**Hand-operated three-pole power circuit breaker, 1600 A**

**Who needs it and why**
- Switchboard builders need an incomer for low-voltage boards. It must protect the board, yet wait while a smaller breaker downstream clears its own fault.

**Electrical duty**
- 1600 A continuous, 690 V, 50 Hz, in still air at 40 °C; no more than 300 W lost.
- Breaks 33.5 kA; carries 20 kA for 0.3 s without opening.
- Adjustable overload and delay settings. Trips without an auxiliary supply.
- IEC 60947-2; 8 kV impulse; at least 8 mm clearance and 14 mm creepage.

**Operation**
- One handle, up for ON. No more than 300 N to switch and 450 N to reset after a trip.
- Contact speed must not depend on the operator.
- A fault must open the poles even if the handle is held at ON.
- The handle must not stay at OFF if a contact has welded.
- Finger-safe from the front in every handle position.
- Contacts can be inspected from the front, with the breaker still on its bars.

**Fit**
- Three copper bars above and three below, 100 mm wide, at 138 mm centres. Each is held by two M12 bolts, 60 mm apart and 22 mm from the terminal's end.
- Bolts to two panel rails with M8 bolts.
- At most 480 mm wide, 500 mm high over the terminals and 220 mm deep over the handle; at most 40 kg.

**Business**
- 2,000 a year. Factory cost aim: €900, tooling included.
- We are a switchgear maker with sheet-metal, machining, welding, plating, plastics and coil-winding shops. Outside suppliers offer castings, forgings, extrusions, sintered parts, rubber, springs, laminates and electronics.

## Design

**What the brief asks of the contacts**

At 33.5 kA the first peak is about 33.5 × 2.1 = 70 kA. The contacts must stay shut through it until the mechanism opens them, or they would arc and weld. That sets the contact force, and the contact force sets the springs, the crossbar and the handle.

**Carrying 1600 A and staying shut**

1. **Many fingers a pole.** Contact repulsion grows with the square of the current. Ten main fingers are each repelled with about 19 N at their contact. One contact carrying everything would see roughly 10² × 19 = 1,900 N. With the current loop added, each finger is repelled with about 24.6 N, and its tip is pressed with 25.5 N or more.

2. **Copper fingers, 6 × 16 mm.** The narrowest section is at the pivot: 10 × 6 × 9.75 = 585 mm², or 2.7 A/mm². Silver-nickel tips meet silver-tin oxide, a pair that resists welding.

3. **Terminals of 100 × 16 mm copper bar.** They carry 1 A/mm² over the full section and take the contacts' heat out to the busbars. A 10 mm bar would cut that heat path by more than a third. A 25 mm bar would add about 8 kg and break the 40 kg limit.

4. **Flexible leads to the moving fingers.** Each finger and arcing arm has two leads of 16 mm². The 24 leads of a pole give 384 mm², or 4.2 A/mm². That is more than I like, but the leads are only 70 and 81 mm long and end on heavy copper. If they run too hot in the heating test, they need a larger section.

5. **Separate arcing arms.** Two arms a pole touch about 2 mm before the main fingers and part after them, so the arc stays off the main tips. Each arm's horn leads the arc into twelve plated steel splitters, 2 mm thick at 5 mm pitch. Gas leaves at the top, away from the operator.

**Finding room for the mechanism**

6. **In front of the centre pole.** Its lever is about 128 mm wide. Beside the poles it would take the 431 mm width to about 560 mm. Its frames are 156 mm tall; below the poles they would take the 442 mm height to about 600 mm. In front, the depth over the handle is at most 193 mm, in the middle of its swing.

7. **An insulating case in two halves.** A steel frame with separate insulators would need earthing and many more pieces. Base and cover are glass polyester, with barriers that interlock between poles. With the cover off, the chutes lift out and the contacts can be seen. The handle's curved shroud closes the window throughout its swing.

**Switching without depending on the hand**

8. **A sprung toggle.** Three poles at about 300 N, 0.09 m from the crossbar's axis, need some 81 Nm. A handle fixed to the crossbar, 105 mm long, would take about 770 N. Instead the hand carries four springs across the toggle's line, and they snap the contacts shut. I estimate 220 N to close and 265 N to open.

9. **A toggle that stops 6° short of straight.** The contact springs then help to open it. The closed knee stands beyond the handle's pivot, so with a welded contact the springs throw the handle back to ON.

10. **A steel-cored crossbar.** A solid thermoset bar 25 mm square, at a shear modulus of 4 GPa, would twist about 1.2° out to the end carriers. That loses 1.8 mm of the 4.5 mm drawn contact travel. An 18 mm steel core twists about 0.2°. Cast epoxy insulates it. Laminate shields part its cranks from the centre pole. Beside each carrier's nose they reach about 5 mm past the crank's front edge: with 2 mm, the surface path from finger to crank would be 12.5 mm, short of the 14 mm asked. They keep 3 mm off the upper terminal, since a gap under 1.5 mm would count as surface and leave a path of about 10.6 mm.

**Tripping on a small pulse**

11. **The toggle hangs on a latched cradle.** When the cradle is released, two kickers fold the toggle, wherever the handle is held.

12. **Two latch stages.** The cradle's nose presses the claw with 520 N; the claw presses the half-shaft with 125 N. I estimate that the shaft would stall at a friction of 0.5. With the cradle directly on it, that falls to 0.5 × 125/520 = 0.12, below the 0.15 of a greased pin.

13. **A magnet holds a sprung plunger.** The coil only has to cancel the magnet for a moment; the spring does the work. A blade on the crossbar pushes the plunger home when the poles open.

14. **An electronic trip with two sensors a pole.** A thermal-magnetic trip cannot give an adjustable delay at fault current. A small iron-cored transformer supplies the power. To measure as well, a core sized for 1600 A would need 33.5/1.6 = 21 times the section, so an air-cored coil measures.

**Where the €900 decides the process**

- **Copper:** terminals and pads are sawn from stock bar. Fingers are blanked, since 60,000 a year repay a die.
- **Mechanism plates:** laser-cut, since most are needed only 2,000 or 4,000 times a year. Cradle and claw are hardened, and their pivot bores ground.
- **Base, cover, carriers, chutes:** compression-moulded thermoset. This asks for draft, rounded roots and shut-off faces leaning 3°. One carrier moulding serves all six places; its saddle is milled to fit the crossbar.
- **Handle, trip case, panel, guard, bobbin:** injection-moulded.
- **Rear sheet, bridge, crank shields, coil formers:** routed laminate, which needs no mould.
- **Knee and reset pins, rods and plunger:** turned. **Finger pins:** cold-formed. **Splitters and transformer cores:** stamped.
- **Bought:** screws, inserts, washers, dowels, clips, magnet, grommet and flexible lead.

**Building it from the crossbar outwards**

1. Braze the tips, weld the leads to fingers and pads, and pin the fingers and springs into the carriers.
2. Weld the cranks to the steel core and cast the epoxy round it. Add the carriers, toggle, cradle, latch, frames, lever, springs and handle.
3. Fit the inserts, upper terminals, transformers and lower terminals into the base.
4. Lay in the mechanism and the actuator on its bridge; screw both down.
5. Bolt the pads from behind, then close the back with the rear sheet.
6. Fit the chutes, wiring, trip unit and guard.
7. Press the buffers into the cover, close it, and label.

**Check against the brief**

| Target | Verdict |
|---|---|
| Size | Met: 431 × 442 × 193 mm, with the handle at mid-swing, against 480 × 500 × 220 mm |
| 40 kg | 34 to 36 kg estimated; to be weighed |
| Bars and M12 holes; M8 mounting | Met: 100 mm terminals at 138 mm centres, with 14 mm holes 60 mm apart and 22 mm from the end; 10 mm slots for the panel bolts at 411 × 305 mm |
| 1600 A, 300 W | About 250 W estimated; heating to be tested |
| IEC 60947-2, 33.5 kA breaking | Missed with the springs as drawn, which leave the contacts too little in hand at the peak; to be type-tested with stronger ones |
| 20 kA for 0.3 s | To be tested; the leads warm by only about 5 K |
| Settings, trip without supply | Provided for in hardware; to be tested with its firmware |
| 8 mm clearance | About 9 mm at the crank shields; to be confirmed throughout |
| 14 mm creepage | Open: about 17 mm from finger to crank, round the carrier's nose and over the shield (11.5 + 1.5 + 4.2); the other paths from centre pole to mechanism are not shown, and must be worked out and measured |
| 8 kV impulse | To be tested |
| 300 N switching, 450 N reset | 265 N and 370 N estimated with the springs as drawn; stronger ones will raise both; to be tested |
| Contact speed independent of hand | Provided by the sprung toggle; to be tested |
| Trip with handle held; welded contact | Provided for; to be tested |
| Finger-safe front | Shroud covers the window at both ends of travel, at ON by only about 0.2 mm; probe test due. Open at the terminals, which are bare above and below the case: they need covers, not in the model yet, or a barrier in the board, which its builder must be asked for |
| Inspection on the bars | Met with cover and chutes off; the centre pole is seen only at a slant, past the mechanism |
| €900 | Not costed; stock copper, laser-cut plates and the shared carrier serve it, but material, labour and tooling have yet to be added up |

**Weak spots I accept or must close**

- At 70 kA the outermost fingers have under 1 N in hand. Without momentum, the closing springs give only 1.02 times what is needed. Unsorted springs scatter more than either margin. Contact springs and main springs are therefore sorted by load. Both must also be stronger; their new loads have to be worked out together, within the 35 N that the handle has left on opening and the stress limit of the hooks. That limit is only 5% away, so the main springs need thicker wire.
- The main springs have reduced hooks of 12.5 mm mean diameter, at an estimated 1,180 MPa as drawn, against a limit of 1,242. Full-size loops would open, so these hooks are a condition of release.
- The rear leads bend on 8 to 10 mm where insulated lead should have 11.4 mm, and all leads flex beside their welds. They and the rubber buffers need an endurance test. Before it, the rear leads must get a wider loop, of at least 11.4 mm radius; the room between pad and fingers has to be worked out, and longer leads add a little heat.

The model that follows still has the weaker springs and the tight rear leads. I would not release it until the springs and leads are changed, the creepage is shown, and covers or a barrier for the terminals are settled.

design.py (build123d, millimetres) builds the pieces and their assembly, and ends with product, the parts list, where each made piece names the folder of its shop programs. Its other words: bodies: what moves as one, the first standing still; joins: how the copies of a body hold; joints: a tree, each at 0 in the pose drawn; after: joints that move first; flexible: thin and springy; stops: copies that meet at the end of a range; loops: pins that close a linkage; followers: pushed along until they touch; springs: their two ends; order: each copy with the way it comes from, and how far; show: about six seconds of the product at work; stands: false if it is held, hung or bolted down; mounted: what a wall, door or bench holds; set: formed after fitting; bends: pressed aside as the other moves; part_of: the larger machine; yearly: how many are made in a year; spec: the ratings, loads, sizes and flows of such a product; tools: tool points with their payload; harnesses: wires and cables with their ends, holds and runs, cut to length. Part 1 of 3:

FILE: design.py
"""Three-pole 1600 A moulded-case circuit breaker, drawn OFF.

Heights are z, depths run forward from the mounting panel; places in the mechanism are (height, depth).
"""
from functools import cache
from math import acos, degrees, radians, tan

from build123d import *


# Case
WIDTH, BOTTOM, TOP, SPLIT, DEPTH = 426, 80, 392, 81, 156
SIDE, DRAFT, SHUT_OFF, ROOT_R = WIDTH / 2, 0.6, 3, 2.5
PITCH = 138
POLES, HANDS = (-PITCH, 0, PITCH), (-1, 1)
BASE_WALL, COVER_WALL, BAY, OUTER_BAY = 7, 5, 64, 204
CEILING, BARRIER_X, WALL_X = DEPTH - COVER_WALL, (75, 80), 82
TONGUE_T, TONGUE_H, TONGUE_Z = 2.6, 6, ((94, 106), (119, 140), (166, 385))
FLOOR, SHELF, LUG, SHEET_T = 6, 7, 66, 1.5
LOWER_SHELF, UPPER_SHELF = (122, 142), 342
FOOT_X, FOOT_Z, BOLT_X, BOLT_Z, BOLT_SEAT = 194, 45, 205.5, (66, 371), 56
SIDE_PADS, PAD_RISE = ((152, 188, 170), (269, 306, 285)), 2.5
SEAMS, SLOT_Z = (124.5, 333), (153, 349)
CHAMBER, VENT_W, VENT_FROM, VENT_SINK, VENT_LEDGE, VENT_SLITS, SLIT = 32, 34, 105, 5.5, (1.5, 4), (112, 124), (26, 6)
GROUPS = [x + s * CHAMBER for x in POLES for s in HANDS]
BOSS_X, BOSS_H, BOSS_RISE, WINDOW_W, WINDOW_H = (-75, 100), 94, 7, 62, 60
RATING_AT, RATING_SIZE, TYPE_AT, TYPE_SIZE, RECESS, FILM = (-137.5, 265), (59, 73), (63.5, 257), (46, 22), 0.6, 0.2
LONG_SCREWS, LONG_SEAT = [(s * PITCH / 2, 381.5) for s in HANDS] + [(x, 107.5) for x in POLES], 150
DEEP_SCREWS, CORNER_SCREWS, DEEP_SEAT = [(s * 73, 153) for s in HANDS], [(s * 205, 99) for s in HANDS], 113
FRAME_SCREWS = [(s * 68, z) for s in HANDS for z in (192, 312)]
BRIDGE_SCREWS = [(s * 68, z) for s in HANDS for z in (132, 171)]
SHEET_SCREWS = [(s * x, z) for s in HANDS for x, z in ((69, 100), (65, 192), (65, 312), (201, 160), (201, 340))]
SHEET_SCREW, SHEET_HOLE, SHEET_SINK = (2.9, 9.5), 3.5, 5.5
SMALL_INSERT, LARGE_INSERT = (5, 8, 10), (6, 9, 12)  # thread, outer thread and length

# Current path
BAR_W, BAR_T, BAR_BACK, OVERALL = 100, 16, 14, 442
BAR_FACE, BAR_PLAY = BAR_BACK + BAR_T, 0.7
BUS_HOLE, BUS_PITCH, BUS_END = 14, 60, 22
UPPER_FROM, LOWER_TO = 294, 180
UPPER_BOLTS, LOWER_BOLTS = [(0, 353), (0, 374)], [(-30, 132), (30, 132)]
PAD_FROM, PAD_TO, PAD_T, PAD_BOLTS = 143, 176, 12, [(-25, 166), (25, 166)]
FINGER_T, FINGER_H, FINGER_PITCH, FINGER_TAIL = 6, 16, 6.1, 12
FLEXIBLES = {"rear": (-5, 153, 50, 70), "front": (1.5, 145.5, 65, 81)}  # place on the finger's tail, height and angle on the pad, free length
# Ten main fingers a pole: at 70 kA peak each is repelled with 19 N by its contact and 6 N by the loop, and pressed with 26 N
FINGER_X = [(k - 2.5) * FINGER_PITCH for k in range(6)]
MAIN_X = [g + x for g in GROUPS for x in FINGER_X[:2] + FINGER_X[3:]]
ARM_X = [g + FINGER_X[2] for g in GROUPS]
TIP_W, TIP_L, TIP_T, MAIN_REACH, ARM_REACH, SPRING_REACH = 5.5, 12, 3, 80, 103, 28
MAIN_SEAT, ARM_SEAT, HORN_H = 2, 1.6, 32
MAIN_DROP, ARM_DROP = 3.2, 4.8  # degrees of overtravel, with an allowance for the play and give of the drive; the arcing arm touches first
RUNNER_W, RUNNER_T, RUNNER_Z, RUNNER_RISE = 22, 2, (314, 339, 366), 10

# Crossbar and carriers
AXIS, OPEN, SQUARE, JOURNAL, CROSSBAR_L = Vector(214, 69), 17, 25, 24, 384
JOURNAL_X, STEEL_SQUARE, STEEL_L, NECK_D, NECK_X = (55, WALL_X + 0.8), 18, 374, 17.8, (51, 87)
FINGER_PIN, STOP_REACH, DOWEL, FINGER_PLAY = Vector(8, -25), 30, 6, 0.25
CARRIER_W, CARRIER_GAP, CARRIER_WALL, CARRIER_TOP, TOWER, CARRIER_SCREW = 45, 36.7, 6, 19.5, -7.5, 13.8
DOWEL_L, KNURL_L, ARM_TOWER, SADDLE, SADDLE_STOCK = 44, 3.5, TOWER + 3, SQUARE + 0.05, 0.5
STOP_PIN = FINGER_PIN + Vector(STOP_REACH, -(FINGER_H + DOWEL) / 2).rotate(Axis.Z, -MAIN_DROP)

# The outer carriers land on four rubber buffers in the cover, which have 2 degrees of stroke before the cranks meet the kickers
LANDINGS, ANVIL, OVERRUN = [(x, 253) for x in GROUPS if abs(x) > BAY], 79, 2
BUFFER_D, BUFFER_H, BUFFER_FREE, BUFFER_BOSS = 22, 10, 6, 30

# Arc chutes
CHUTE_Z, CHUTE_H, CHUTE_W, CHUTE_GAP, CHUTE_FLOOR, SCREEN_T = 320, 64, 44, 32, 4, 2
CHUTE_BACK, HORN_SLOT_W, HORN_SLOT_TO = BAR_FACE + SHELF, 12, 86
CHUTE_L = CEILING - CHUTE_BACK - 0.6
SPLITTER_W, SPLITTER_T, SPLITTERS = 37.6, 2, [11 + 5 * k for k in range(12)]


def turned(point, angle):
    return Vector(point).rotate(Axis.Z, angle)


def heading(way):
    return Vector(1, 0).get_signed_angle(way, Vector(0, 0, 1))


def knee_between(low, high):
    """The knee of the folded toggle."""
    span = (high - low).length
    fold = degrees(acos((LOWER_LINK**2 + span**2 - UPPER_LINK**2) / (2 * LOWER_LINK * span)))
    return low + turned((LOWER_LINK, 0), heading(high - low) + fold)


# Handle
PIVOT, SHROUD_R, SHROUD_T, SHROUD_W, SHROUD_L = Vector(255, 88), 72, 3.5, 68, 97
PADDLE_W, PADDLE_T, PADDLE_R = 58, 12.5, 105
RESET, OFF, TRIPPED, ON = -15.5, -13, 8, 17.5

# Toggle mechanism
THICK, THIN, PLAY, PIN, SHAFT, SPIGOT, FIT, TIGHT = 6, 4, 0.2, 10, 12, 8, 0.06, 0.05
PAIR_X, CRANK_X, SHIELD_T = THICK / 2 + PLAY, THICK / 2 + 3 * PLAY, SHEET_T
FRAME_X, FRAME_T, FRAME_FOOT, FRAME_FEET = 56, 3, 18, ((183, 232), (300, 319))
LEVER_PLAY = 0.8
LEVER_X, LEVER_R, LEVER_BEND = FRAME_X + FRAME_T + LEVER_PLAY, 2 * THIN, (54.5, 66)
UPPER_LINK, LOWER_LINK, KNEE_BORE, EYE_WALL, WAIST, HUB, SLEEVE = 30, 50, 11, 3.5, 9, 10.5, 15
# Closed, the toggle is just short of straight, so the contacts help to open it; its knee stands so far
# beyond the handle's pivot that the springs throw the handle back to ON while a contact is welded
KNEE_ON, UPPER_WAY, LOWER_WAY = PIVOT + (11, 3), 107, 113
CRADLE_AT, CRADLE_SWING, CRADLE_RESET = KNEE_ON + turned((KNEE_BORE / 2 + EYE_WALL + HUB, 0), -12), 19, -2
HANGER = KNEE_ON + turned((UPPER_LINK, 0), UPPER_WAY)
CRANK_PIN = KNEE_ON - turned((LOWER_LINK, 0), LOWER_WAY) - AXIS
KICKER_R = 10
DRIVE, TOE = AXIS + turned(CRANK_PIN, OPEN), turned(CRADLE_AT - AXIS, -OPEN - OVERRUN) - (0, KICKER_R)
KNEE = knee_between(DRIVE, HANGER)
HOOK_R, HOOK_HOLE, HOOK_GROOVE, HOOK_WIRE, HOOK_LOOP = 64, 4.5, (8, 4.5), 3.5, 12.5
SPRING_X, TANG_W, TANG_R = (19.5, 42.8), 52, 94
SPRINGS = [s * x for s in HANDS for x in SPRING_X]
ANCHOR = PIVOT + turned((0, HOOK_R + HOOK_HOLE / 2), -OFF)
RESET_PIN = turned((55, 0), 37)
TIE_AT = CRADLE_AT + (5, 19)

# Two-stage latch: the cradle's nose lifts the claw's tooth with 520 N, and the claw's tail leans on the half-shaft with 125 N
CLAW_AT, NOSE, NOSE_T, BITE, CLAW_TAIL, CLAW_SWING, CLAW_RESET = Vector(175, 98), Vector(9.5, 1.5), 4.5, 2, 40, 32, -14
CLAW_WAY = heading(CRADLE_AT - CLAW_AT)
TRIP_AT = CLAW_AT + turned(((FIT - SHAFT) / 2, CLAW_TAIL - 0.3), CLAW_WAY)
TRIP_TURN, TRIP_SWING, TRIP_X, TRIP_FLAT, TRIP_JOURNAL, SPACER_WALL = 16, 23, 24.5, 4.5, 6, 1.2
TRIP_WAY = CLAW_WAY - 90 - TRIP_TURN
PEG, PEG_NECK, PEG_REACH, CLAW_PEG = 3, (1.5, 1.6), 18, Vector(15, -10)
RETURN_X = THICK / 2 - PEG_REACH
RETURN_PEGS = CLAW_AT + turned(CLAW_PEG, CLAW_WAY), TRIP_AT + turned((0, PEG_REACH - SHAFT / 2), TRIP_WAY)

# Trip actuator, and the blade on the crossbar that pushes its plunger home
BRIDGE_Z, BRIDGE_T, BUMPER_Z, BUMPER = (120, 178), 4, 160, (10, 3)
BLADE_W, BLADE_T, BLADE_L, BLADE_BEND, BLADE_FREE, BLADE_TIP = 30, 0.8, 33, 4, 8, 5
BLADE_AT, BLADE_WAY = AXIS + turned((SQUARE / 2 * (tan(radians(DRAFT)) - 1) - CARRIER_WALL, 0), OPEN), OPEN + 90 - DRAFT
PLUNGER_Z = round((BLADE_AT + turned(turned((BLADE_L, BLADE_T), BLADE_BEND) + (CARRIER_TOP, 0), BLADE_WAY)).X - 0.05, 1)
ACTUATOR_X, ACTUATOR_D, STROKE, RUN_UP, BORE = 29, 114, 8.5, 1.5, 15.2
YOKE_Z, YOKE_GAP, YOKE_T, YOKE_W, YOKE_SCREWS = 111, 50, 4, 30, (17, 39)
PLUG_L, MAGNET_T, SEAT_L, SEAT_FLANGE, PLUNGER_L = 5, 2, 22, 2.5, 11

# Current sensors: an iron core feeds the trip unit and may saturate; an air-cored Rogowski coil measures
CT_Z, CT_H, CT_W, CT_DEPTHS, LEAD_X = 104.5, 34, 125, (1.7, 64.5), 40
CORE_W, CORE_DEPTHS, CORE_Z, LIMB, STACK, WINDING_L, WINDING_T, WRAP = 120, (4, 55.5), -4, 7, 8, 100, 6.5, 0.5
SENSE_GAP, SENSE_BUILD, SENSE_H, SENSE_T, SENSE_LEADS = 2.5, 7, 12, 1, 9.5

# Trip unit
UNIT_W, UNIT_H, UNIT_Z, UNIT_WALL, PANEL_T = 151, 45, 68, 2.5, 3
GUARD_W, GUARD_H, GUARD_T, STRIP_W, STRIP_T = 148, 43, 1.5, 12, 2.5
UNIT_FRONT = CEILING - 0.5
UNIT_SCREWS = [(s * 67, -4) for s in HANDS]
RAIL_Y, RAIL = 16, 4
SWITCHES = [(-42, 2, 8), (-6, -7, 4), (28, 0, 8)]
BOARD_SIZE, BOARD_T, BOARD_GAP = (121, 37), 1.6, 5.5
BOARD_SCREWS = [(s * 55, t * 13) for s in HANDS for t in HANDS]
UNIT_FIXINGS = [(s * 45, BOTTOM + BASE_WALL / 2) for s in HANDS]
WIRE_X, WIRE_D, GROMMET_HOLE, GROMMET_BORE = -24, 104, 11, 7.5

# Springs: wire, outside diameter, active coils, free length, fitted length
FINGER_AT = AXIS + turned(FINGER_PIN, OPEN)
SPRING_TOPS = [AXIS + turned((FINGER_PIN.X + SPRING_REACH, top), OPEN) for top in (TOWER, ARM_TOWER)]
PULL = (ANCHOR - KNEE).normalized()
HOOK = KNEE - PULL * (HOOK_GROOVE[0] + HOOK_WIRE) / 2
MAIN_SPRING = (HOOK_WIRE, 22.5, 7.5, 53, round((ANCHOR - HOOK).length, 1))  # wound without initial tension
FINGER_SPRING = (1.15, 5.8, 5.5, 14.25, 12.9)
ARCING_SPRING = (1.1, 5.6, 8, 17.9, FINGER_SPRING[4] + ARM_TOWER - TOWER)  # softer, for the arm's longer stroke
PLUNGER_SPRING = (1.4, 14.6, 7, 41, SEAT_L - SEAT_FLANGE)
RETURN_WIRE, RETURN_PULL = 0.6, (RETURN_PEGS[1] - RETURN_PEGS[0]).normalized()
RETURN_ENDS = [at + RETURN_PULL * (s * (PEG_NECK[0] + RETURN_WIRE + 0.1) / 2 + 0.05) for at, s in zip(RETURN_PEGS, HANDS)]
RETURN_SPRING = (RETURN_WIRE, 5.5, 40.25, 34, round((RETURN_ENDS[1] - RETURN_ENDS[0]).length, 1))
CUT = Mode.SUBTRACT
UP = (Align.CENTER, Align.CENTER, Align.MIN)


def pad(xs, ys, start, end, r=0, taper=DRAFT, rim=0):
    """A block that has its full size at z = start and tapers toward z = end; r rounds its corners, and rim its far end."""
    with BuildPart() as part:
        with BuildSketch(Plane.XY.offset(start)), Locations((sum(xs) / 2, sum(ys) / 2)):
            Rectangle(abs(xs[1] - xs[0]), abs(ys[1] - ys[0]))
        extrude(amount=end - start)
        draft(part.faces().sort_by(Axis.Z)[1:-1], Plane((0, 0, start), z_dir=(0, 0, end - start)), taper)
        if r:
            fillet(part.edges().group_by(Axis.Z)[1], r)
        if rim:
            fillet(part.edges().group_by(Axis.Z)[-(end > start)], rim)
    return part.part


def post(at, d, start, end, taper=DRAFT):
    """A round boss or core pin of diameter d at z = start."""
    radii = d / 2, d / 2 - abs(end - start) * tan(radians(taper))
    with BuildPart() as part, Locations(Plane((*at, start), z_dir=(0, 0, end - start))):
        Cone(*radii, abs(end - start), align=UP) if taper else Cylinder(d / 2, abs(end - start), align=UP)
    return part.part


def eased(room, walls, r, end=-1):
    """A room less the walls that stand in it, rounded in its upright corners and round one end."""
    with BuildPart() as part:
        add(room)
        add(walls, mode=CUT)
        fillet(part.edges().filter_by(lambda edge: edge.bounding_box().size.Z > 10), r + 0.5)
        fillet(part.edges().group_by(Axis.Z)[end], r)
    return part.part


def span(middle, size):
    return middle - size / 2, middle + size / 2


def outline(corners):
    """A face through corners (x, y) or (x, y, radius)."""
    with BuildSketch() as sketch:
        Polygon(*[c[:2] for c in corners], align=None)
        for x, y, r in (c for c in corners if len(c) == 3):
            fillet(sketch.vertices().sort_by_distance((x, y, 0))[0], r)
    return sketch.sketch


def plate(corners, t, holes=()):
    with BuildPart() as part:
        with BuildSketch():
            add(outline(corners))
            for at, d in holes:
                with Locations(at):
                    Circle(d / 2, mode=CUT)
        extrude(amount=t, dir=(0, 0, 1))
    return part.part


def stepped(steps, bore=0, start=0):
    """A round piece from steps (diameter, length) along z."""
    with BuildPart() as part:
        for d, length in steps:
            with BuildSketch(Plane.XY.offset(start)):
                Circle(d / 2)
                if bore:
                    Circle(bore / 2, mode=CUT)
            extrude(amount=length)
            start += length
    return part.part


def xy(point, *radius):
    return point.X, point.Y, *radius


def bays(wall, outer, more=0):
    return (-outer, -wall), (-BAY - more, BAY + more), (wall, outer)


def tongues(play):
    """Ribs under the cover's barriers that run in grooves of the base's."""
    return [pad(span(s * sum(BARRIER_X) / 2, TONGUE_T + 2 * play), (z0 - play, z1 + play), SPLIT, SPLIT - TONGUE_H - play) for s in HANDS for z0, z1 in TONGUE_Z]


def washer_slot(hand, z):
    """An 18 mm washer, DIN 6796 for M8, slides in from the side under the head of a panel bolt."""
    with BuildPart() as part:
        with BuildSketch(Plane.XY.offset(BOLT_SEAT)), Locations((hand * (BOLT_X + 40), z)):
            Trapezoid(20.3, 49.3, 89, rotation=90 * hand, align=(Align.CENTER, Align.MIN))
            fillet(vertices().sort_by(Axis.X)[::hand][:2], 8)
        extrude(amount=2.8)
    return part.part


@cache
def base_front_hollows():
    """Pole compartments, saddles, insert holes and side pockets: all that opens toward the cover."""
    low, high, shelf = BOTTOM + BASE_WALL, TOP - BASE_WALL, BAR_FACE + SHELF
    ends = [pad((-WIDTH, WIDTH), zs, SPLIT, 0, taper=-SHUT_OFF) for zs in ((0, LOWER_SHELF[1] - 2), (UPPER_SHELF + 2, OVERALL))]  # the mould shuts on itself where the bars pass
    with BuildPart() as part:
        for xs in bays(WALL_X, OUTER_BAY):
            add(pad(xs, (low, LOWER_SHELF[1]), SPLIT, LUG))
            add(pad((xs[0] + 3, xs[1] - 3), (LOWER_SHELF[0] - 3, LOWER_SHELF[1]), SPLIT, shelf, taper=SHUT_OFF))
            add(pad(xs, (LOWER_SHELF[0] + 4, high), SPLIT, shelf, 3, rim=ROOT_R))
            add(eased(pad(xs, (low, high), SPLIT, BAR_BACK - BAR_PLAY), ends, ROOT_R, 0))
        add([post(at, 16, SPLIT, 0, -DRAFT) for at in FRAME_SCREWS + BRIDGE_SCREWS + LONG_SCREWS[:2]], mode=CUT)
        add([post(at, 18, SPLIT, 0, -DRAFT) for at in DEEP_SCREWS], mode=CUT)
        add([pad(span(x, 16), (BOTTOM - 10, z + 8), LUG, SPLIT, 7) for x, z in LONG_SCREWS[2:] + CORNER_SCREWS], mode=CUT)
        for s in HANDS:
            add(pad((s * (BOLT_X - 12), s * SIDE), (BOLT_Z[1] - 12, TOP), shelf, SPLIT), mode=CUT)
            for x in POLES:  # shoulders and ribs that locate the chutes
                add(pad((x + s * 51, x + s * 68), (CHUTE_Z - 6, CHUTE_Z + 0.2), BAR_BACK - BAR_PLAY, SPLIT - 3), mode=CUT)
                add(pad((x + s * (CHAMBER + CHUTE_W / 2 + 0.4), x + s * 68), (high - 14, high - 8), shelf, LUG), mode=CUT)
            with BuildSketch(Plane.YZ.offset(s * PITCH / 2)):  # crossbar saddle
                with Locations(AXIS):
                    Circle(JOURNAL / 2)
                    Trapezoid(JOURNAL + 0.5, SPLIT - AXIS.Y, 88.8, rotation=180, align=(Align.CENTER, Align.MAX))
            extrude(amount=WALL_X - PITCH / 2 + 1, both=True)
            for z in BOLT_Z:
                add(pad((s * (BOLT_X - 8), s * (SIDE + 40)), span(z, 14), SPLIT, BOLT_SEAT, 4))  # keeps an M8 hexagon head from turning
                add(pad((s * (SIDE - 3), s * (SIDE + 45)), span(z, 17), SPLIT, BOLT_SEAT, taper=SHUT_OFF))  # its mouth leans, where the mould shuts on itself
            for _, _, z in SIDE_PADS:
                add(pad((s * (SIDE - 5), s * (SIDE + 6)), span(z, 7), SPLIT, 55, taper=SHUT_OFF))
                add(pad((s * (SIDE - 5), s * (SIDE + 6)), span(z, 13), SPLIT, SPLIT - 4, taper=SHUT_OFF))
        add(tongues(0.4))
        add([post(at, SMALL_INSERT[1] - 0.5, SPLIT, SPLIT - 12, 0) for at in FRAME_SCREWS + BRIDGE_SCREWS + LONG_SCREWS])
        add([post(at, LARGE_INSERT[1] - 0.5, SPLIT, SPLIT - 13, 0) for at in DEEP_SCREWS + CORNER_SCREWS])
        add([post(at, 2.5, SPLIT, SPLIT - 12, 0) for at in UNIT_FIXINGS])
        add([post((x + dx, z), 9, shelf, BAR_FACE) for x in POLES for dx, z in UPPER_BOLTS + LOWER_BOLTS])
    return part.part


def make_base():
    low, high = BOTTOM + BASE_WALL - 0.5, TOP - BASE_WALL
    with BuildPart() as part:
        add(pad((-SIDE, SIDE), (BOTTOM, TOP), SPLIT, 0, 2))
        for s in HANDS:
            add(pad((s * FOOT_X, s * SIDE), (FOOT_Z, BOTTOM + 6), SPLIT, 0, 2))
            for z0, z1, _ in SIDE_PADS:
                with BuildSketch(Plane.XY.offset(SPLIT)), Locations((s * (SIDE - 2), (z0 + z1) / 2)):
                    Trapezoid(z1 - z0 + 8, PAD_RISE + 2, 40, rotation=-90 * s, align=(Align.CENTER, Align.MIN))
                extrude(amount=-SPLIT, taper=DRAFT)
            for z in BOLT_Z:  # open grooves for the M8 panel bolts
                add([pad((s * (BOLT_X - 5), s * (SIDE + 8)), span(z, 10), 0, BOLT_SEAT + 1, 4), washer_slot(s, z)], mode=CUT)
            add(pad((s * (BAY + 6), s * (WALL_X - 6)), (LOWER_SHELF[0] + 5, high), 0, 51), mode=CUT)  # cores the pole wall
            add(pad((s * 200, s * 220), (SIDE_PADS[0][1] + 3, SIDE_PADS[1][0] - 3), 0, BAR_BACK - FLOOR, taper=20), mode=CUT)
            add(pad((s * 200, s * 220), (SIDE_PADS[1][1] + 3, SIDE_PADS[1][1] + 12), 0, 5, taper=20), mode=CUT)
        add(base_front_hollows(), mode=CUT)
        add(pad(span(0, 2 * OUTER_BAY + 8), (BOTTOM + 3, BOLT_Z[1] - 8), 0, SHEET_T), mode=CUT)  # rebate for the rear sheet
        add(pad(span(0, 2 * BOLT_X - 15), (BOTTOM + 3, TOP - 3), 0, SHEET_T), mode=CUT)
        for xs in bays(PITCH - BAY - 1, OUTER_BAY + 1, 1):  # transformer pockets
            add([pad(xs, (low, LOWER_SHELF[0] + 0.5), 0, LUG), pad(xs, (low, LOWER_SHELF[1] - 4), 0, BAR_FACE)], mode=CUT)
        for x, xs in zip(POLES, bays(PITCH - BAY - 1, FOOT_X + 1, 1)):  # walls close round each bar where it leaves the contact chamber
            add([pad(xs, (LOWER_SHELF[0], UPPER_SHELF), 0, BAR_BACK - FLOOR), pad(xs, (UPPER_SHELF + 5, high), 0, BAR_FACE)], mode=CUT)
            for zs in ((BOTTOM - 5, LOWER_SHELF[1] + 2), (UPPER_SHELF - 2, TOP + 5)):
                add(pad(span(x, BAR_W + 2 * BAR_PLAY), zs, 0, BAR_FACE), mode=CUT)
            add(pad(span(x, 18), (TOP - 4, TOP + 5), BAR_FACE, BAR_FACE + 3), mode=CUT)
            add([post((x + dx, z), 20, 0, BAR_BACK) for dx, z in PAD_BOLTS], mode=CUT)  # the rear sheet seals these
        add([post(at, 9, BAR_BACK - FLOOR, SHEET_T) for at in SHEET_SCREWS if abs(at[0]) < PITCH / 2])
        add([post(at, 2.5, SHEET_T, 10.5, 0) for at in SHEET_SCREWS], mode=CUT)
    return part.part


def vent_openings():
    """The opening in the floor of each vent's recess, which ends short of its sides and back."""
    with BuildPart() as part, Locations([Plane((x, 0, 0), x_dir=(-1, 0, 0), z_dir=(0, 1, 0)) for x in GROUPS]):
        add(pad(span(0, VENT_W - 2 * VENT_LEDGE[0]), (VENT_FROM + VENT_LEDGE[1], CEILING - ROOT_R), TOP + 30, TOP - BASE_WALL - 1, 2))
    return part.part


@cache
def cover_front_hollows():
    """Vent recesses, window, notches and counterbores: all that opens toward the operator."""
    face = DEPTH + BOSS_RISE
    with BuildPart() as part:
        for x in GROUPS:
            add(pad(span(x, VENT_W), (TOP - VENT_SINK, TOP + 8), DEPTH, VENT_FROM))
        for x in POLES:
            add(pad(span(x, 15), (TOP - 11, TOP + 8), DEPTH, DEPTH - 10, 1.5))
            add(pad(span(x, 15), (TOP - 3, TOP + 8), DEPTH, VENT_FROM + 5))
        add(pad(span(0, WINDOW_W + 0.3), span(PIVOT.X, WINDOW_H), face, CEILING))
        add([pad(span(s * BOLT_X, 6), span(z, 17), DEPTH, DEPTH - 12, 2) for s in HANDS for z in SLOT_Z])
        add([post(at, 10.5, DEPTH, LONG_SEAT) for at in LONG_SCREWS])
        add([post(at, 16, DEPTH, DEEP_SEAT) for at in DEEP_SCREWS])
        for s, (x, z) in zip(HANDS, CORNER_SCREWS):
            add(pad((x - s * 7.5, x + s * 24), span(z, 16), DEPTH, DEEP_SEAT, 7.5))
    return part.part


@cache
def cover_rear_hollows():
    """The inside of the cover."""
    inner, low, high, rib, mouth = SIDE - COVER_WALL - 1, BOTTOM + COVER_WALL, TOP - BASE_WALL + 0.5, span(LANDINGS[0][1], 4), ANVIL + BUFFER_FREE
    bosses = [post(at, d, CEILING, SPLIT) for places, d in ((LONG_SCREWS, 16), (DEEP_SCREWS, 23)) for at in places]
    with BuildPart() as part:
        add(eased(pad(span(0, 2 * BARRIER_X[0]), (low, high), SPLIT, CEILING), bosses, ROOT_R))
        for s, (x, z) in zip(HANDS, CORNER_SCREWS):
            xs = s * BARRIER_X[1], s * inner
            corners = [pad((s * (BOLT_X - 12.5), s * SIDE), (BOLT_Z[1] - 12.5, TOP), CEILING, SPLIT), pad((x - s * 12, x + s * 20), (BOTTOM - 10, z + 13), CEILING, SPLIT, 10)]
            add([eased(pad(xs, zs, SPLIT, CEILING), bosses + corners, ROOT_R) for zs in ((low, rib[0]), (rib[1], high))])  # the rib between them carries the buffers
            add(pad(xs, span(LANDINGS[0][1], 20), SPLIT, mouth))
            add(pad(span(s * sum(BARRIER_X) / 2, 12), span(CT_Z + 8, 6), SPLIT, SPLIT + 6))  # way for the leads
            add(pad((s * (BOLT_X - 8), s * inner), span(BOLT_Z[1], 14), SPLIT, CEILING, 3, rim=ROOT_R))  # the panel bolt's pocket is walled off from the pole
            add([pad((s * 199, s * 220), span(h, 25), CEILING, DEPTH - 16, 4) for h in SLOT_Z], mode=CUT)
        with BuildSketch(Plane.YZ):
            with Locations((DEEP_SCREWS[0][1], CEILING)):  # stiffening rib
                add(outline([(-6, 0), (-2.5, 0, 2), (-2.3, -10), (2.3, -10), (2.5, 0, 2), (6, 0), (0, 2)]))
            with Locations((CHUTE_Z, CEILING)):  # rib whose ramp lifts the chutes into place
                add(outline([(-12, 0), (-8, 0, 2), (-7.7, -16), (-5.5, -16), (-0.1, -5), (0, 2)]))
        extrude(amount=SIDE, both=True, mode=CUT)
        add([pad(span(x, 19), (TOP - 15, TOP), CEILING, DEPTH - 14) for x in POLES], mode=CUT)
        for at in LANDINGS:
            add(post(at, BUFFER_BOSS, CEILING, mouth), mode=CUT)
            add([post(at, BUFFER_D - 0.4, mouth, ANVIL + BUFFER_H), post(at, 11, mouth, CEILING)])
        for at in LONG_SCREWS:
            add([post(at, 8.5, SPLIT, LONG_SEAT - 10), post(at, 5.8, LONG_SEAT - 10, LONG_SEAT)])
        add([post(at, 7.3, SPLIT, DEEP_SEAT) for at in DEEP_SCREWS + CORNER_SCREWS])
        add([pad(xs, span(PIVOT.X, 54), CEILING, CEILING + BOSS_RISE, 3, 10) for xs in ((BOSS_X[0] + 6, -34), (34, BARRIER_X[0] - 4))])
        with BuildPart():  # room for the shroud
            with Locations((0, *xy(PIVOT))):
                Cylinder(SHROUD_R + 1, 2 * WINDOW_W, rotation=(0, 90, 0))
            add(pad(span(0, SHROUD_W + 6), span(PIVOT.X, 120), CEILING, DEPTH + BOSS_RISE), mode=Mode.INTERSECT)
        add(pad(span(0, UNIT_W + 2.4), (BOTTOM - 1, UNIT_Z + UNIT_H / 2 + 1.2), SPLIT, DEPTH))  # bay of the trip unit
        with BuildPart():  # its outer edges lean, where the mould shuts on itself
            add(pad(span(0, UNIT_W + 9.5), span(BOTTOM, 16), SPLIT, DEPTH, taper=SHUT_OFF))
            add(pad((-SIDE, SIDE), (BOTTOM - 10, BOTTOM + 2.2), SPLIT, DEPTH), mode=Mode.INTERSECT)
        add([pad(span(x, 24), (TOP - 1.5, TOP + 5), SPLIT, SPLIT + 2) for x in POLES])  # prising notches
    return part.part


def rails(size):
    """The two V guides that reach into the guard, and keep the panel in while the guard is off."""
    with BuildSketch() as sketch, Locations([(s * (UNIT_W / 2 + 0.5), RAIL_Y) for s in HANDS]):
        RegularPolygon(size, 4)
    return sketch.sketch


def journal_room():
    """The cover's tongues close round the crossbar."""
    with BuildPart() as part, Locations((0, *xy(AXIS))):
        Cylinder(JOURNAL / 2 + 0.3, 2 * WALL_X, rotation=(0, 90, 0))
    return part.part


def make_cover():
    face = DEPTH + BOSS_RISE
    with BuildPart() as part:
        add(pad((-SIDE, SIDE), (BOTTOM, TOP), SPLIT, DEPTH, 2))
        fillet(part.edges().group_by(Axis.Z)[-1], 1)
        for d, inset, h in ((DEPTH, 0, BOSS_H), (face, 6, WINDOW_H - 2)):
            with BuildSketch(Plane.XY.offset(d)), Locations((sum(BOSS_X) / 2, PIVOT.X)):
                RectangleRounded(BOSS_X[1] - BOSS_X[0] - inset, h, 4)
        loft()
        with BuildSketch(Plane.YZ):  # sunk strips above and below the window
            for s in HANDS:
                end, edge = PIVOT.X + s * BOSS_H / 2, PIVOT.X + s * (WINDOW_H / 2 - 2)
                Polygon(*[(end, DEPTH), (end, face + 1), (edge, face + 1), (edge, face - 1.5)][::s], align=None)
        extrude(amount=WINDOW_W / 2, both=True, mode=CUT)
        add(cover_rear_hollows(), mode=CUT)
        add(cover_front_hollows(), mode=CUT)
        add(vent_openings(), mode=CUT)
        add([pad((-SIDE, SIDE), span(z, 1.2), DEPTH, DEPTH - RECESS, taper=20) for z in SEAMS], mode=CUT)
        x, z = RATING_AT
        add(pad(span(x, RATING_SIZE[0] + 1.5), (209, z + RATING_SIZE[1] / 2 + 0.7), DEPTH, DEPTH - RECESS, 1), mode=CUT)
        add(pad((-153, -112), (216, 228), DEPTH - RECESS, DEPTH - 2 * RECESS, 1), mode=CUT)
        add(pad(span(TYPE_AT[0], 51), span(PIVOT.X, 32), face, face - RECESS, 1), mode=CUT)
        with BuildSketch(Plane.XY.offset(DEPTH)), Locations((0, UNIT_Z)):
            add(rails(RAIL - 0.6))
        extrude(amount=UNIT_FRONT + PANEL_T + 0.5 - DEPTH)
        add(tongues(0))
        add(journal_room(), mode=CUT)
    return part.part


def rear_blank():
    x0, x1, z0, z1, z2 = OUTER_BAY + 3.5, BOLT_X - 8, BOTTOM + 3.5, BOLT_Z[1] - 8.5, TOP - 3.5
    half = [(x0, z0, 2), (x0, z1, 2), (x1, z1, 2), (x1, z2, 2)]
    return plate(half + [(-x, z, r) for x, z, r in half[::-1]], SHEET_T)


def make_rear_sheet():
    with BuildPart() as part:
        add(rear_blank())
        with Locations([Pos(at) * Rot(180, 0, 0) for at in SHEET_SCREWS]):
            CounterSinkHole(SHEET_HOLE / 2, SHEET_SINK / 2, counter_sink_angle=90)
    return part.part


def oblong(w, h, r):
    return [(-w / 2, -h / 2, r), (w / 2, -h / 2, r), (w / 2, h / 2, r), (-w / 2, h / 2, r)]


def make_rating_label():
    return plate(oblong(*RATING_SIZE, 1.5), FILM)


def make_type_label():
    return plate(oblong(*TYPE_SIZE, 1.5), FILM)


@cache
def handle_hollow():
    """The underside of the shroud, and the tapered socket that grips the lever's tang."""
    with BuildPart() as part:
        Cylinder(SHROUD_R - SHROUD_T, 2 * WINDOW_W, rotation=(0, 90, 0))
        add(pad(span(0, TANG_W - 2 * TIGHT), span(0, THIN - 2 * TIGHT), TANG_R, SHROUD_R - 5, taper=-DRAFT))
        add(pad(span(0, TANG_W - 2), span(0, THIN - 1.5), TANG_R, PADDLE_R - 3.5))
    return part.part


def make_handle():
    with BuildPart() as part:
        Cylinder(SHROUD_R, 2 * WINDOW_W, rotation=(0, 90, 0))
        add(pad(span(0, SHROUD_W), span(0, SHROUD_L), 40, SHROUD_R + 1), mode=Mode.INTERSECT)
        add(pad(span(0, PADDLE_W + 1), span(0, PADDLE_T), SHROUD_R - 2, PADDLE_R, 4, 2.5))
        fillet(part.edges().group_by(Axis.Z)[-1], 2)
        fillet(part.faces().filter_by(GeomType.CYLINDER).sort_by(SortBy.AREA)[-1].inner_wires()[0].edges(), 1)
        add(handle_hollow(), mode=CUT)
    return part.part


def terminal(z0, z1, bus_z, tapped, clear=()):
    with BuildPart() as part:
        with Locations((0, (z0 + z1) / 2)):
            Box(BAR_W, z1 - z0, BAR_T, align=UP)
        with Locations([(s * BUS_PITCH / 2, bus_z, BAR_T) for s in HANDS]):
            CounterSinkHole(BUS_HOLE / 2, BUS_HOLE / 2 + 0.5, counter_sink_angle=90)
        for at in (*tapped, *clear):
            with Locations((*at, BAR_T)):
                Hole(4 if at in tapped else 4.5)  # M8
    return part.part


def make_upper_terminal():
    return terminal(UPPER_FROM, OVERALL, OVERALL - BUS_END, UPPER_BOLTS)


def make_lower_terminal():
    return terminal(0, LOWER_TO, BUS_END, LOWER_BOLTS, PAD_BOLTS)


def make_braid_pad():
    with BuildPart() as part:
        with Locations((0, (PAD_FROM + PAD_TO) / 2)):
            Box(BAR_W, PAD_TO - PAD_FROM, PAD_T, align=UP)
        with Locations([(*at, PAD_T) for at in PAD_BOLTS]):
            Hole(4)  # M8
    return part.part


def tip(width):
    with BuildPart() as part:
        with BuildSketch():
            RectangleRounded(width, TIP_L, 1)
        extrude(amount=TIP_T)
    return part.part


def make_main_tip():
    return tip(TIP_W)


def make_arcing_tip():
    return tip(FINGER_T)


def make_fixed_contact():
    return tip(FINGER_X[-1] - FINGER_X[0] + TIP_W)


def spring_seat(depth):
    return [(SPRING_REACH + 6, EDGE, 2), (SPRING_REACH + 3.6, EDGE - depth, 1), (SPRING_REACH - 3.6, EDGE - depth, 1), (SPRING_REACH - 6, EDGE, 2)]


# Outlines of the fingers about their pivot
EDGE = FINGER_H / 2
TAIL = [(-FINGER_TAIL, EDGE, 1), (-FINGER_TAIL, -EDGE, 1)]
FINGER = TAIL + [(MAIN_REACH + 8, -EDGE, 2), (MAIN_REACH + 8, 2, 4), (MAIN_REACH - 4, EDGE, 8)] + spring_seat(MAIN_SEAT)
ARM_BACK, ARM_FACE = turned(STOP_PIN - FINGER_PIN, ARM_DROP).Y + DOWEL / 2, RUNNER_T - EDGE
HORN = [(ARM_REACH + 12, EDGE, 12), (ARM_REACH + 14, HORN_H, 3), (ARM_REACH + 6, HORN_H, 3), (ARM_REACH - 2, EDGE, 6)]  # leads the arc to the last splitter
ARM = TAIL + [(12, -EDGE), (20, ARM_BACK), (50, ARM_BACK), (66, ARM_FACE), (ARM_REACH + 8, ARM_FACE, 2)] + HORN + spring_seat(ARM_SEAT)


def make_main_finger():
    return plate(FINGER, FINGER_T, [((0, 0), DOWEL + FINGER_PLAY)])


def make_arcing_arm():
    return plate(ARM, FINGER_T, [((0, 0), DOWEL + FINGER_PLAY)])


def bent(path, t, width, inside=1):
    """A strip bent along its middle line; the inside radius is given in thicknesses."""
    with BuildPart() as part:
        with BuildLine() as line:
            FilletPolyline(*path, radius=(inside + 0.5) * t)
        with BuildSketch(Plane(path[0], x_dir=(0, 0, 1), z_dir=Vector(path[1]) - path[0])):
            Rectangle(width, t)
        sweep(path=line.wire())
    return part.part


def make_arc_runner():
    (z0, z1, z2), h = RUNNER_Z, RUNNER_T / 2
    return bent([(z0, h), (z1 + h, h), (z1 + h, RUNNER_RISE + h), (z2, RUNNER_RISE + h)], RUNNER_T, RUNNER_W)


@cache
def carrier_hollow():
    """The room for six fingers, and a pocket for each spring."""
    y = FINGER_PIN.X + SPRING_REACH
    with BuildPart() as part:
        add(pad(span(0, CARRIER_GAP + 0.7), (-40, 60), -46, -SQUARE / 2 - 3))
        add(pad((FINGER_X[0], FINGER_X[-1]), span(y, 3), -SQUARE / 2 - 3, TOWER))
        add([post((x, y), FINGER_SPRING[1] + 0.4, -SQUARE / 2 - 3, ARM_TOWER if x == NOTCH else TOWER) for x in FINGER_X])
    return part.part


def carrier_moulding():
    """The slope over the springs lands flat on a buffer."""
    floor, back, nose = -SQUARE / 2, -SQUARE / 2 - CARRIER_WALL, STOP_PIN.X + 13
    with BuildPart() as part:
        add(pad(span(0, CARRIER_W), (-floor, nose), floor, CARRIER_TOP))
        split(bisect_by=Plane.XY.rotated((-OPEN, 0, 0)).offset(ANVIL - AXIS.Y), keep=Keep.BOTTOM)
        add(pad(span(0, CARRIER_W), (back - 1.2, nose), floor, STOP_PIN.Y - 7))
        add([pad(span(0, CARRIER_W), (s * back, s * (floor + SADDLE_STOCK)), floor, CARRIER_TOP) for s in HANDS])
        add(pad(span(0, CARRIER_W), (back - 1.2, floor), floor, 0))  # ledge that keeps the reset blade square
        add(carrier_hollow(), mode=CUT)
    return part.part


def make_carrier():
    """Its saddle is milled to the crossbar's square, and a screw across the open side draws it shut and keys it endwise."""
    with BuildPart() as part:
        add(carrier_moulding())
        with Locations((0, 0, -SQUARE / 2)):
            Box(2 * CARRIER_W, SADDLE, 2 * SQUARE, align=UP, mode=CUT)
        with BuildSketch(Plane.YZ), Locations(FINGER_PIN, STOP_PIN):
            Circle(DOWEL / 2)
        extrude(amount=CARRIER_W, both=True, mode=CUT)
        with BuildSketch(Plane.XZ), Locations((0, CARRIER_SCREW)):
            Circle(2.25)
        extrude(amount=SQUARE, both=True, mode=CUT)
    return part.part


def make_finger_pin():
    """One end is knurled (drawn as a plain band), and bites in the carrier's wall."""
    with BuildPart() as part:
        add(stepped([(DOWEL, DOWEL_L - KNURL_L), (DOWEL + 0.09, KNURL_L)], start=-DOWEL_L / 2))
        chamfer(part.edges().group_by(Axis.Z)[0], PIN_CHAMFER)
    return part.part


def necked_bar(square, corner, length, neck, between):
    with BuildPart() as part:
        with BuildSketch():
            RectangleRounded(square, square, corner)
        extrude(amount=length / 2, both=True)
        for s in HANDS:
            with BuildSketch(Plane.XY.offset(s * between[0])):
                Circle(square)
                Circle(neck / 2, mode=CUT)
            extrude(amount=s * (between[1] - between[0]), mode=CUT)
    return part.part


def make_crossbar_core():
    return necked_bar(STEEL_SQUARE, 1, STEEL_L, NECK_D, NECK_X)


def make_crossbar():
    """Insulation moulded round the steel core, from a crank to the end; each carrier's screw lies in a groove."""
    with BuildPart() as part:
        add(necked_bar(SQUARE, 2, CROSSBAR_L, JOURNAL - 0.3, JOURNAL_X))
        add(make_crossbar_core(), mode=CUT)
        with Locations([(0, CARRIER_SCREW, x) for x in GROUPS]):
            Cylinder(2.05, SQUARE, rotation=(0, 90, 0), mode=CUT)
        split(bisect_by=Plane.XY.offset(CRANK_X + THIN))
    return part.part


def make_opening_buffer():
    return stepped([(BUFFER_D, BUFFER_H)])


def blade_outline(length):
    half = [(0, BLADE_W / 2, 1), (CARRIER_TOP + 2, BLADE_W / 2, 3), (length - 3, BLADE_TIP / 2, 3), (length, BLADE_TIP / 2, 1)]
    return half + [(x, -y, r) for x, y, r in half[::-1]]


def make_reset_blade():
    """A leaf spring that seats the plunger with 70 N and takes up the crossbar's overtravel."""
    root = Vector(CARRIER_TOP, BLADE_T / 2)
    with BuildPart() as part:
        add(bent([(0, root.Y), root, root + turned((BLADE_L, 0), BLADE_BEND)], BLADE_T, BLADE_W + 2, 5))
        with BuildSketch(Plane.XZ):
            add(outline(blade_outline(CARRIER_TOP + BLADE_L)))
            with Locations((CARRIER_SCREW, 0)):
                Circle(2.25, mode=CUT)
        extrude(amount=BLADE_L, both=True, mode=Mode.INTERSECT)
    return part.part


def make_crank():
    """Its square bore sits on the steel core, and is welded all round; its toe backs up the buffers."""
    end = CRANK_PIN.X + 7
    corners = [(-16, -16, 6), (end, CRANK_PIN.Y - 8, 7), (end, TOE.Y, 2), (TOE.X - 10, TOE.Y, 10), (16, 1, 4), (16, 16, 6), (-16, 16, 6)]
    with BuildPart() as part:
        add(plate(corners, THIN, [(CRANK_PIN, DOWEL - TIGHT)]))
        add(plate(oblong(STEEL_SQUARE + PLAY, STEEL_SQUARE + PLAY, 1), THIN), mode=CUT)
    return part.part


def make_crank_shield():
    """Insulates a crank from the fingers of the centre pole and their pins; its front edge rises beside the carrier's nose, for creepage."""
    corners = [(-19, -38, 4), (STOP_PIN.X, -41, 20), (TOE.X + 14, -35, 4), (TOE.X + 14, TOE.Y + 2, 2), (TOE.X - 10, TOE.Y + 2, 10), (40, 0, 10), (18, 3, 4), (18, 18, 4), (-19, 18, 4)]
    with BuildPart() as part:
        add(plate(corners, SHIELD_T))
        add(plate(oblong(SQUARE + 0.25, SQUARE + 0.25, 2), SHIELD_T), mode=CUT)
    return part.part


def link(length, t, bores, shank):
    with BuildPart() as part:
        with BuildSketch() as sketch:
            add(outline(shank))
            for x, d in zip((0, length), bores):
                with Locations((x, 0)):
                    Circle(round(d) / 2 + EYE_WALL)
            fillet([v for v in sketch.vertices() if 2 < min(v.X, length - v.X) < 10 and v.Y > -WAIST / 2 - 0.1], 3)
            for x, d in zip((0, length), bores):
                with Locations((x, 0)):
                    Circle(d / 2, mode=CUT)
        extrude(amount=t, dir=(0, 0, 1))
    return part.part


UPPER_BORES, LOWER_BORES = (PIN, DOWEL - TIGHT), (KNEE_BORE, DOWEL + 0.05)


def make_upper_link():
    return link(UPPER_LINK, THIN, UPPER_BORES, [(0, -WAIST / 2), (UPPER_LINK, -WAIST / 2), (UPPER_LINK, WAIST / 2), (0, WAIST / 2)])


def make_lower_link():
    """Its shank is set aside, to clear the cradle's hub when tripped."""
    return link(LOWER_LINK, THICK, LOWER_BORES, [(0, -8.5), (LOWER_LINK / 2, -12, 40), (LOWER_LINK, -6), (LOWER_LINK, -0.5), (0, -0.5)])


def make_cradle():
    """The nose lies in the claw, the beak against the reset pin; the hub stops the knee."""
    latched = PIVOT + turned(RESET_PIN, -OFF) - CRADLE_AT
    tripped = turned(PIVOT + turned(RESET_PIN, -TRIPPED) - CRADLE_AT, CRADLE_SWING)
    along = (latched - tripped).normalized()
    over = turned(along, 90) * SHAFT / 2
    tie = turned(TIE_AT - CRADLE_AT, CRADLE_SWING)
    back = tie.X - SHAFT / 2
    nose = [xy(CLAW_AT - CRADLE_AT + turned(NOSE + (x, y), CLAW_WAY), *r) for x, y, *r in ((6, 0, 4), (0, 0), (1, -NOSE_T, 1), (6, -NOSE_T, 10))]
    corners = [(2, 0), (-1, HUB + 1, 2), (back, tie.Y - 5, 3), (back, tie.Y + 7, 5), xy(tripped + over - along * 4, 1.5), xy(latched + over + along * 8, 3), (-34, 44, 20),
               *nose, (-55, 17, 20), (-16, 17, 8), (-5, 4)]
    with BuildPart() as part:
        with BuildSketch():
            add(outline(corners))
            Circle(HUB)
            Circle(SHAFT / 2, mode=CUT)
            with Locations(HANGER - CRADLE_AT):
                Circle(LOWER_BORES[1] / 2, mode=CUT)
        extrude(amount=THICK)
    return part.part


def make_kicker():
    """Stands on two tie rods; as the cradle swings, an upper link strikes its nose and the toggle folds."""
    tie, r = TIE_AT - CRADLE_AT, KICKER_R
    nose = [xy(KNEE_ON - CRADLE_AT + turned((u, -WAIST / 2 - 0.4), UPPER_WAY), 2.5) for u in (17, 10.5)]
    with BuildPart() as part:
        with BuildSketch():
            add(outline([(r - 1, -3), xy(tie + (8.5, -2)), xy(tie + (-2.5, 8.4)), *nose, (-r, 10, 6), (1 - r, 0)]))
            Circle(r)
            with Locations(tie):
                Circle(r - 1)
            with Locations((0, 0), tie):
                Circle(SHAFT / 2, mode=CUT)
        extrude(amount=THIN)
    return part.part


def make_claw():
    """The freed nose turns it open onto its heel; on resetting, the nose pushes its lower jaw and the tail snaps past the half-shaft."""
    heel = [turned(Vector(BUMPER_Z + z, SPLIT + BRIDGE_T + BUMPER[1] + d) - CLAW_AT, -CLAW_WAY - CLAW_SWING) for z, d in ((-4, 5), (-4, 0), (12, 0))]
    throat, jaw = NOSE.X - 0.8, NOSE.Y - NOSE_T - 0.9
    corners = [(0, CLAW_TAIL), (0, CLAW_TAIL - 4), (-3, 10, 8), xy(heel[0], 2), xy(heel[1], 2), xy(heel[2], 6), xy(CLAW_PEG + (5.5, -6), 4), (CLAW_PEG.X + 4, jaw - 3.6, 3),
               (throat, jaw, 1), (throat, NOSE.Y, 0.5), xy(NOSE + (BITE, 0)), (NOSE.X + 1, 6, 4), (6, 12, 8), (3.5, CLAW_TAIL - 1, 1.5)]
    return plate(corners, THICK, [((0, 0), SHAFT), (CLAW_PEG, PEG)])


FRAME_HOLES = [(PIVOT, SPIGOT), (CRADLE_AT, SPIGOT), (TIE_AT, SPIGOT), (CLAW_AT, SPIGOT), (TRIP_AT, TRIP_JOURNAL)]


def frame_web():
    """The slot's ends stop the handle at ON and RESET."""
    (a, b), (c, e), root = *FRAME_FEET, SPLIT + 2 * FRAME_T
    with BuildSketch() as sketch:
        add(outline([(a, root), (b, root), (b, root + 3, 1.4), (b + 4, root + 3, 1.4), (b + 12, 79.5, 5), (c - 7, 79.5, 5), (c - 4, root + 3, 1.4), (c, root + 3, 1.4),
                     (c, root), (e, root), (e, 122, 10), (301, 142, 8), (280, 142, 6), (273, 113, 6), (202, 113, 10), xy(TRIP_AT + (7, 8), 6), xy(TRIP_AT + (-10, 8), 6),
                     (TRIP_AT.X - 10, root + 1, 6), (a - 4, root + 1, 1), (a - 3.5, root + 3, 1), (a, root + 3, 1.4)]))
        with Locations(PIVOT):
            SlotArc(Edge.make_circle(RESET_PIN.length, start_angle=heading(RESET_PIN) - ON + 0.3, end_angle=heading(RESET_PIN) - RESET - 0.3), SHAFT + 0.5, mode=CUT)
    return sketch.sketch


def make_right_frame():
    with BuildPart() as part:
        with BuildSketch():
            add(frame_web())
            for at, d in FRAME_HOLES:
                with Locations(at):
                    Circle(d / 2, mode=CUT)
        extrude(amount=FRAME_T)
        h = FRAME_T / 2
        for z0, z1 in FRAME_FEET:
            with Locations(Plane.YZ.offset((z0 + z1) / 2)):
                add(bent([(SPLIT + 2 * FRAME_T + 1, h), (SPLIT + h, h), (SPLIT + h, FRAME_FOOT)], FRAME_T, z1 - z0))
        with BuildSketch(Plane.XZ.offset(-SPLIT)), Locations([(z, x - FRAME_X) for x, z in FRAME_SCREWS[2:]]):
            Circle(2.75)
        extrude(amount=-FRAME_T, mode=CUT)
    return part.part


def make_left_frame():
    return mirror(make_right_frame(), Plane.XY)


def lever_web():
    """The bridge of the lever, with the handle's tang and the eyes for the springs."""
    x, (low, high), top = LEVER_X - LEVER_R, LEVER_BEND, SHROUD_R - SHROUD_T - 0.2
    half = [(5, 65, 3), (11, low, 2), (x, low), (x, high), (x - 1.5, high, 1), (x - 3.5, top, 1.5), (TANG_W / 2 + (TANG_R - top) * tan(radians(DRAFT)), top), (TANG_W / 2, TANG_R, 3)]
    with BuildSketch() as sketch:
        add(outline(half + [(-c[0], *c[1:]) for c in half[::-1]]))
        with Locations([(x, HOOK_R + HOOK_HOLE / 2) for x in SPRINGS]):
            Circle(HOOK_HOLE / 2, mode=CUT)
        with Locations([(s * SPRING_X[1], HOOK_R + HOOK_HOLE) for s in HANDS]):
            Rectangle(HOOK_HOLE, HOOK_HOLE, mode=CUT)
    return sketch.sketch


def lever_leg():
    """Its open notch rocks on a stud, where the main springs hold it."""
    root, (low, high) = THIN / 2 + LEVER_R, LEVER_BEND
    with BuildSketch() as sketch:
        add(outline([(root, high), (root, low), (root + 4, low, 3), (root + 4, 22, 6), (-10, 9, 7), (-10, -4.5, 2), (10, -4.5, 2),
                     (RESET_PIN.X + 14, RESET_PIN.Y - 5, 10), (RESET_PIN.X + 9, RESET_PIN.Y + 10, 10), (28, 59, 10), (root + 4, high, 4)]))
        with Locations((0, -PIN)):
            SlotCenterToCenter(2 * PIN, PIN + PLAY, rotation=90, mode=CUT)
    return sketch.sketch

def make_lever():
    with BuildPart() as part:
        with BuildSketch(Plane.XY.offset(LEVER_X)):
            add(lever_leg())
            with Locations(RESET_PIN):
                Circle(SHAFT / 2, mode=CUT)
        extrude(amount=THIN)
        with BuildSketch(Plane.ZX.offset(LEVER_BEND[0])), Locations((LEVER_X - LEVER_R, THIN / 2 + LEVER_R)):
            Circle(LEVER_R + THIN)
            Circle(LEVER_R, mode=CUT)
            Rectangle(2 * LEVER_R, 2 * LEVER_R, align=(Align.MIN, Align.MAX), mode=Mode.INTERSECT)
        extrude(amount=LEVER_BEND[1] - LEVER_BEND[0])
        mirror(about=Plane.XY)
        with BuildSketch(Plane.ZY):
            add(lever_web())
        extrude(amount=THIN / 2, both=True)
    return part.part


# Pins from the middle outward, the stud from its outer head inward, as steps (diameter, length)
CLIP_X, RIVET_HEAD, PIN_CHAMFER = LEVER_X + THIN + LEVER_PLAY, (11, 1.2), 0.4
KNEE_PIN = [(KNEE_BORE - FIT, PAIR_X), (PIN + TIGHT, SPRING_X[0] - PAIR_X - HOOK_GROOVE[1] / 2), HOOK_GROOVE,
            (PIN - 0.2, SPRING_X[1] - SPRING_X[0] - HOOK_GROOVE[1]), HOOK_GROOVE, (PIN - 0.2, 2.5)]
RESET_ROD = [(SHAFT - FIT, CLIP_X), (8, 1.05), (SHAFT - FIT, 2)]
TIE_ROD = [(SHAFT - FIT, FRAME_X), (SPIGOT + TIGHT, FRAME_T)]
TRIP_SHAFT = [(SHAFT - FIT, FRAME_X - 2 * PLAY), (TRIP_JOURNAL - FIT, FRAME_T + 1.5)]
STUD = [(13.5, 2), (PIN, THIN + 2 * LEVER_PLAY), (SPIGOT - FIT, FRAME_T)]


def pin(half):
    with BuildPart() as part:
        add(stepped(half))
        chamfer(part.edges().group_by(Axis.Z)[-1], PIN_CHAMFER)
        mirror(about=Plane.XY)
    return part.part


def make_knee_pin():
    return pin(KNEE_PIN)


def make_reset_pin():
    return pin(RESET_ROD)


def make_tie_rod():
    return pin(TIE_ROD)


def make_pivot_stud():
    return stepped(STUD + [RIVET_HEAD])


def make_sleeve():
    return stepped([(SLEEVE, FRAME_X - PAIR_X - THIN - PLAY)], SLEEVE - 2 * SPACER_WALL)


def make_claw_sleeve():
    return stepped([(SLEEVE, FRAME_X - PAIR_X - PLAY)], SLEEVE - 2 * SPACER_WALL)


LATCH_W, LATCH_FLAT = 12, -0.8


def make_trip_shaft():
    """A half-shaft latch: turned, its notch lets the claw's tail pass."""
    with BuildPart() as part:
        add(pin(TRIP_SHAFT), rotation=(0, 0, 180))
        with Locations((LATCH_FLAT, 0, 0)):
            Box(SHAFT, SHAFT, LATCH_W, align=(Align.MIN, Align.CENTER, Align.CENTER), mode=CUT)
        with Locations((TRIP_FLAT, 0, TRIP_X)):
            Box(SHAFT, SHAFT, FRAME_X, align=(Align.MIN, Align.CENTER, Align.MIN), mode=CUT)
        with Locations((0, 0, RETURN_X)):
            Cylinder(PEG / 2, SHAFT, rotation=(90, 0, 0), mode=CUT)
    return part.part
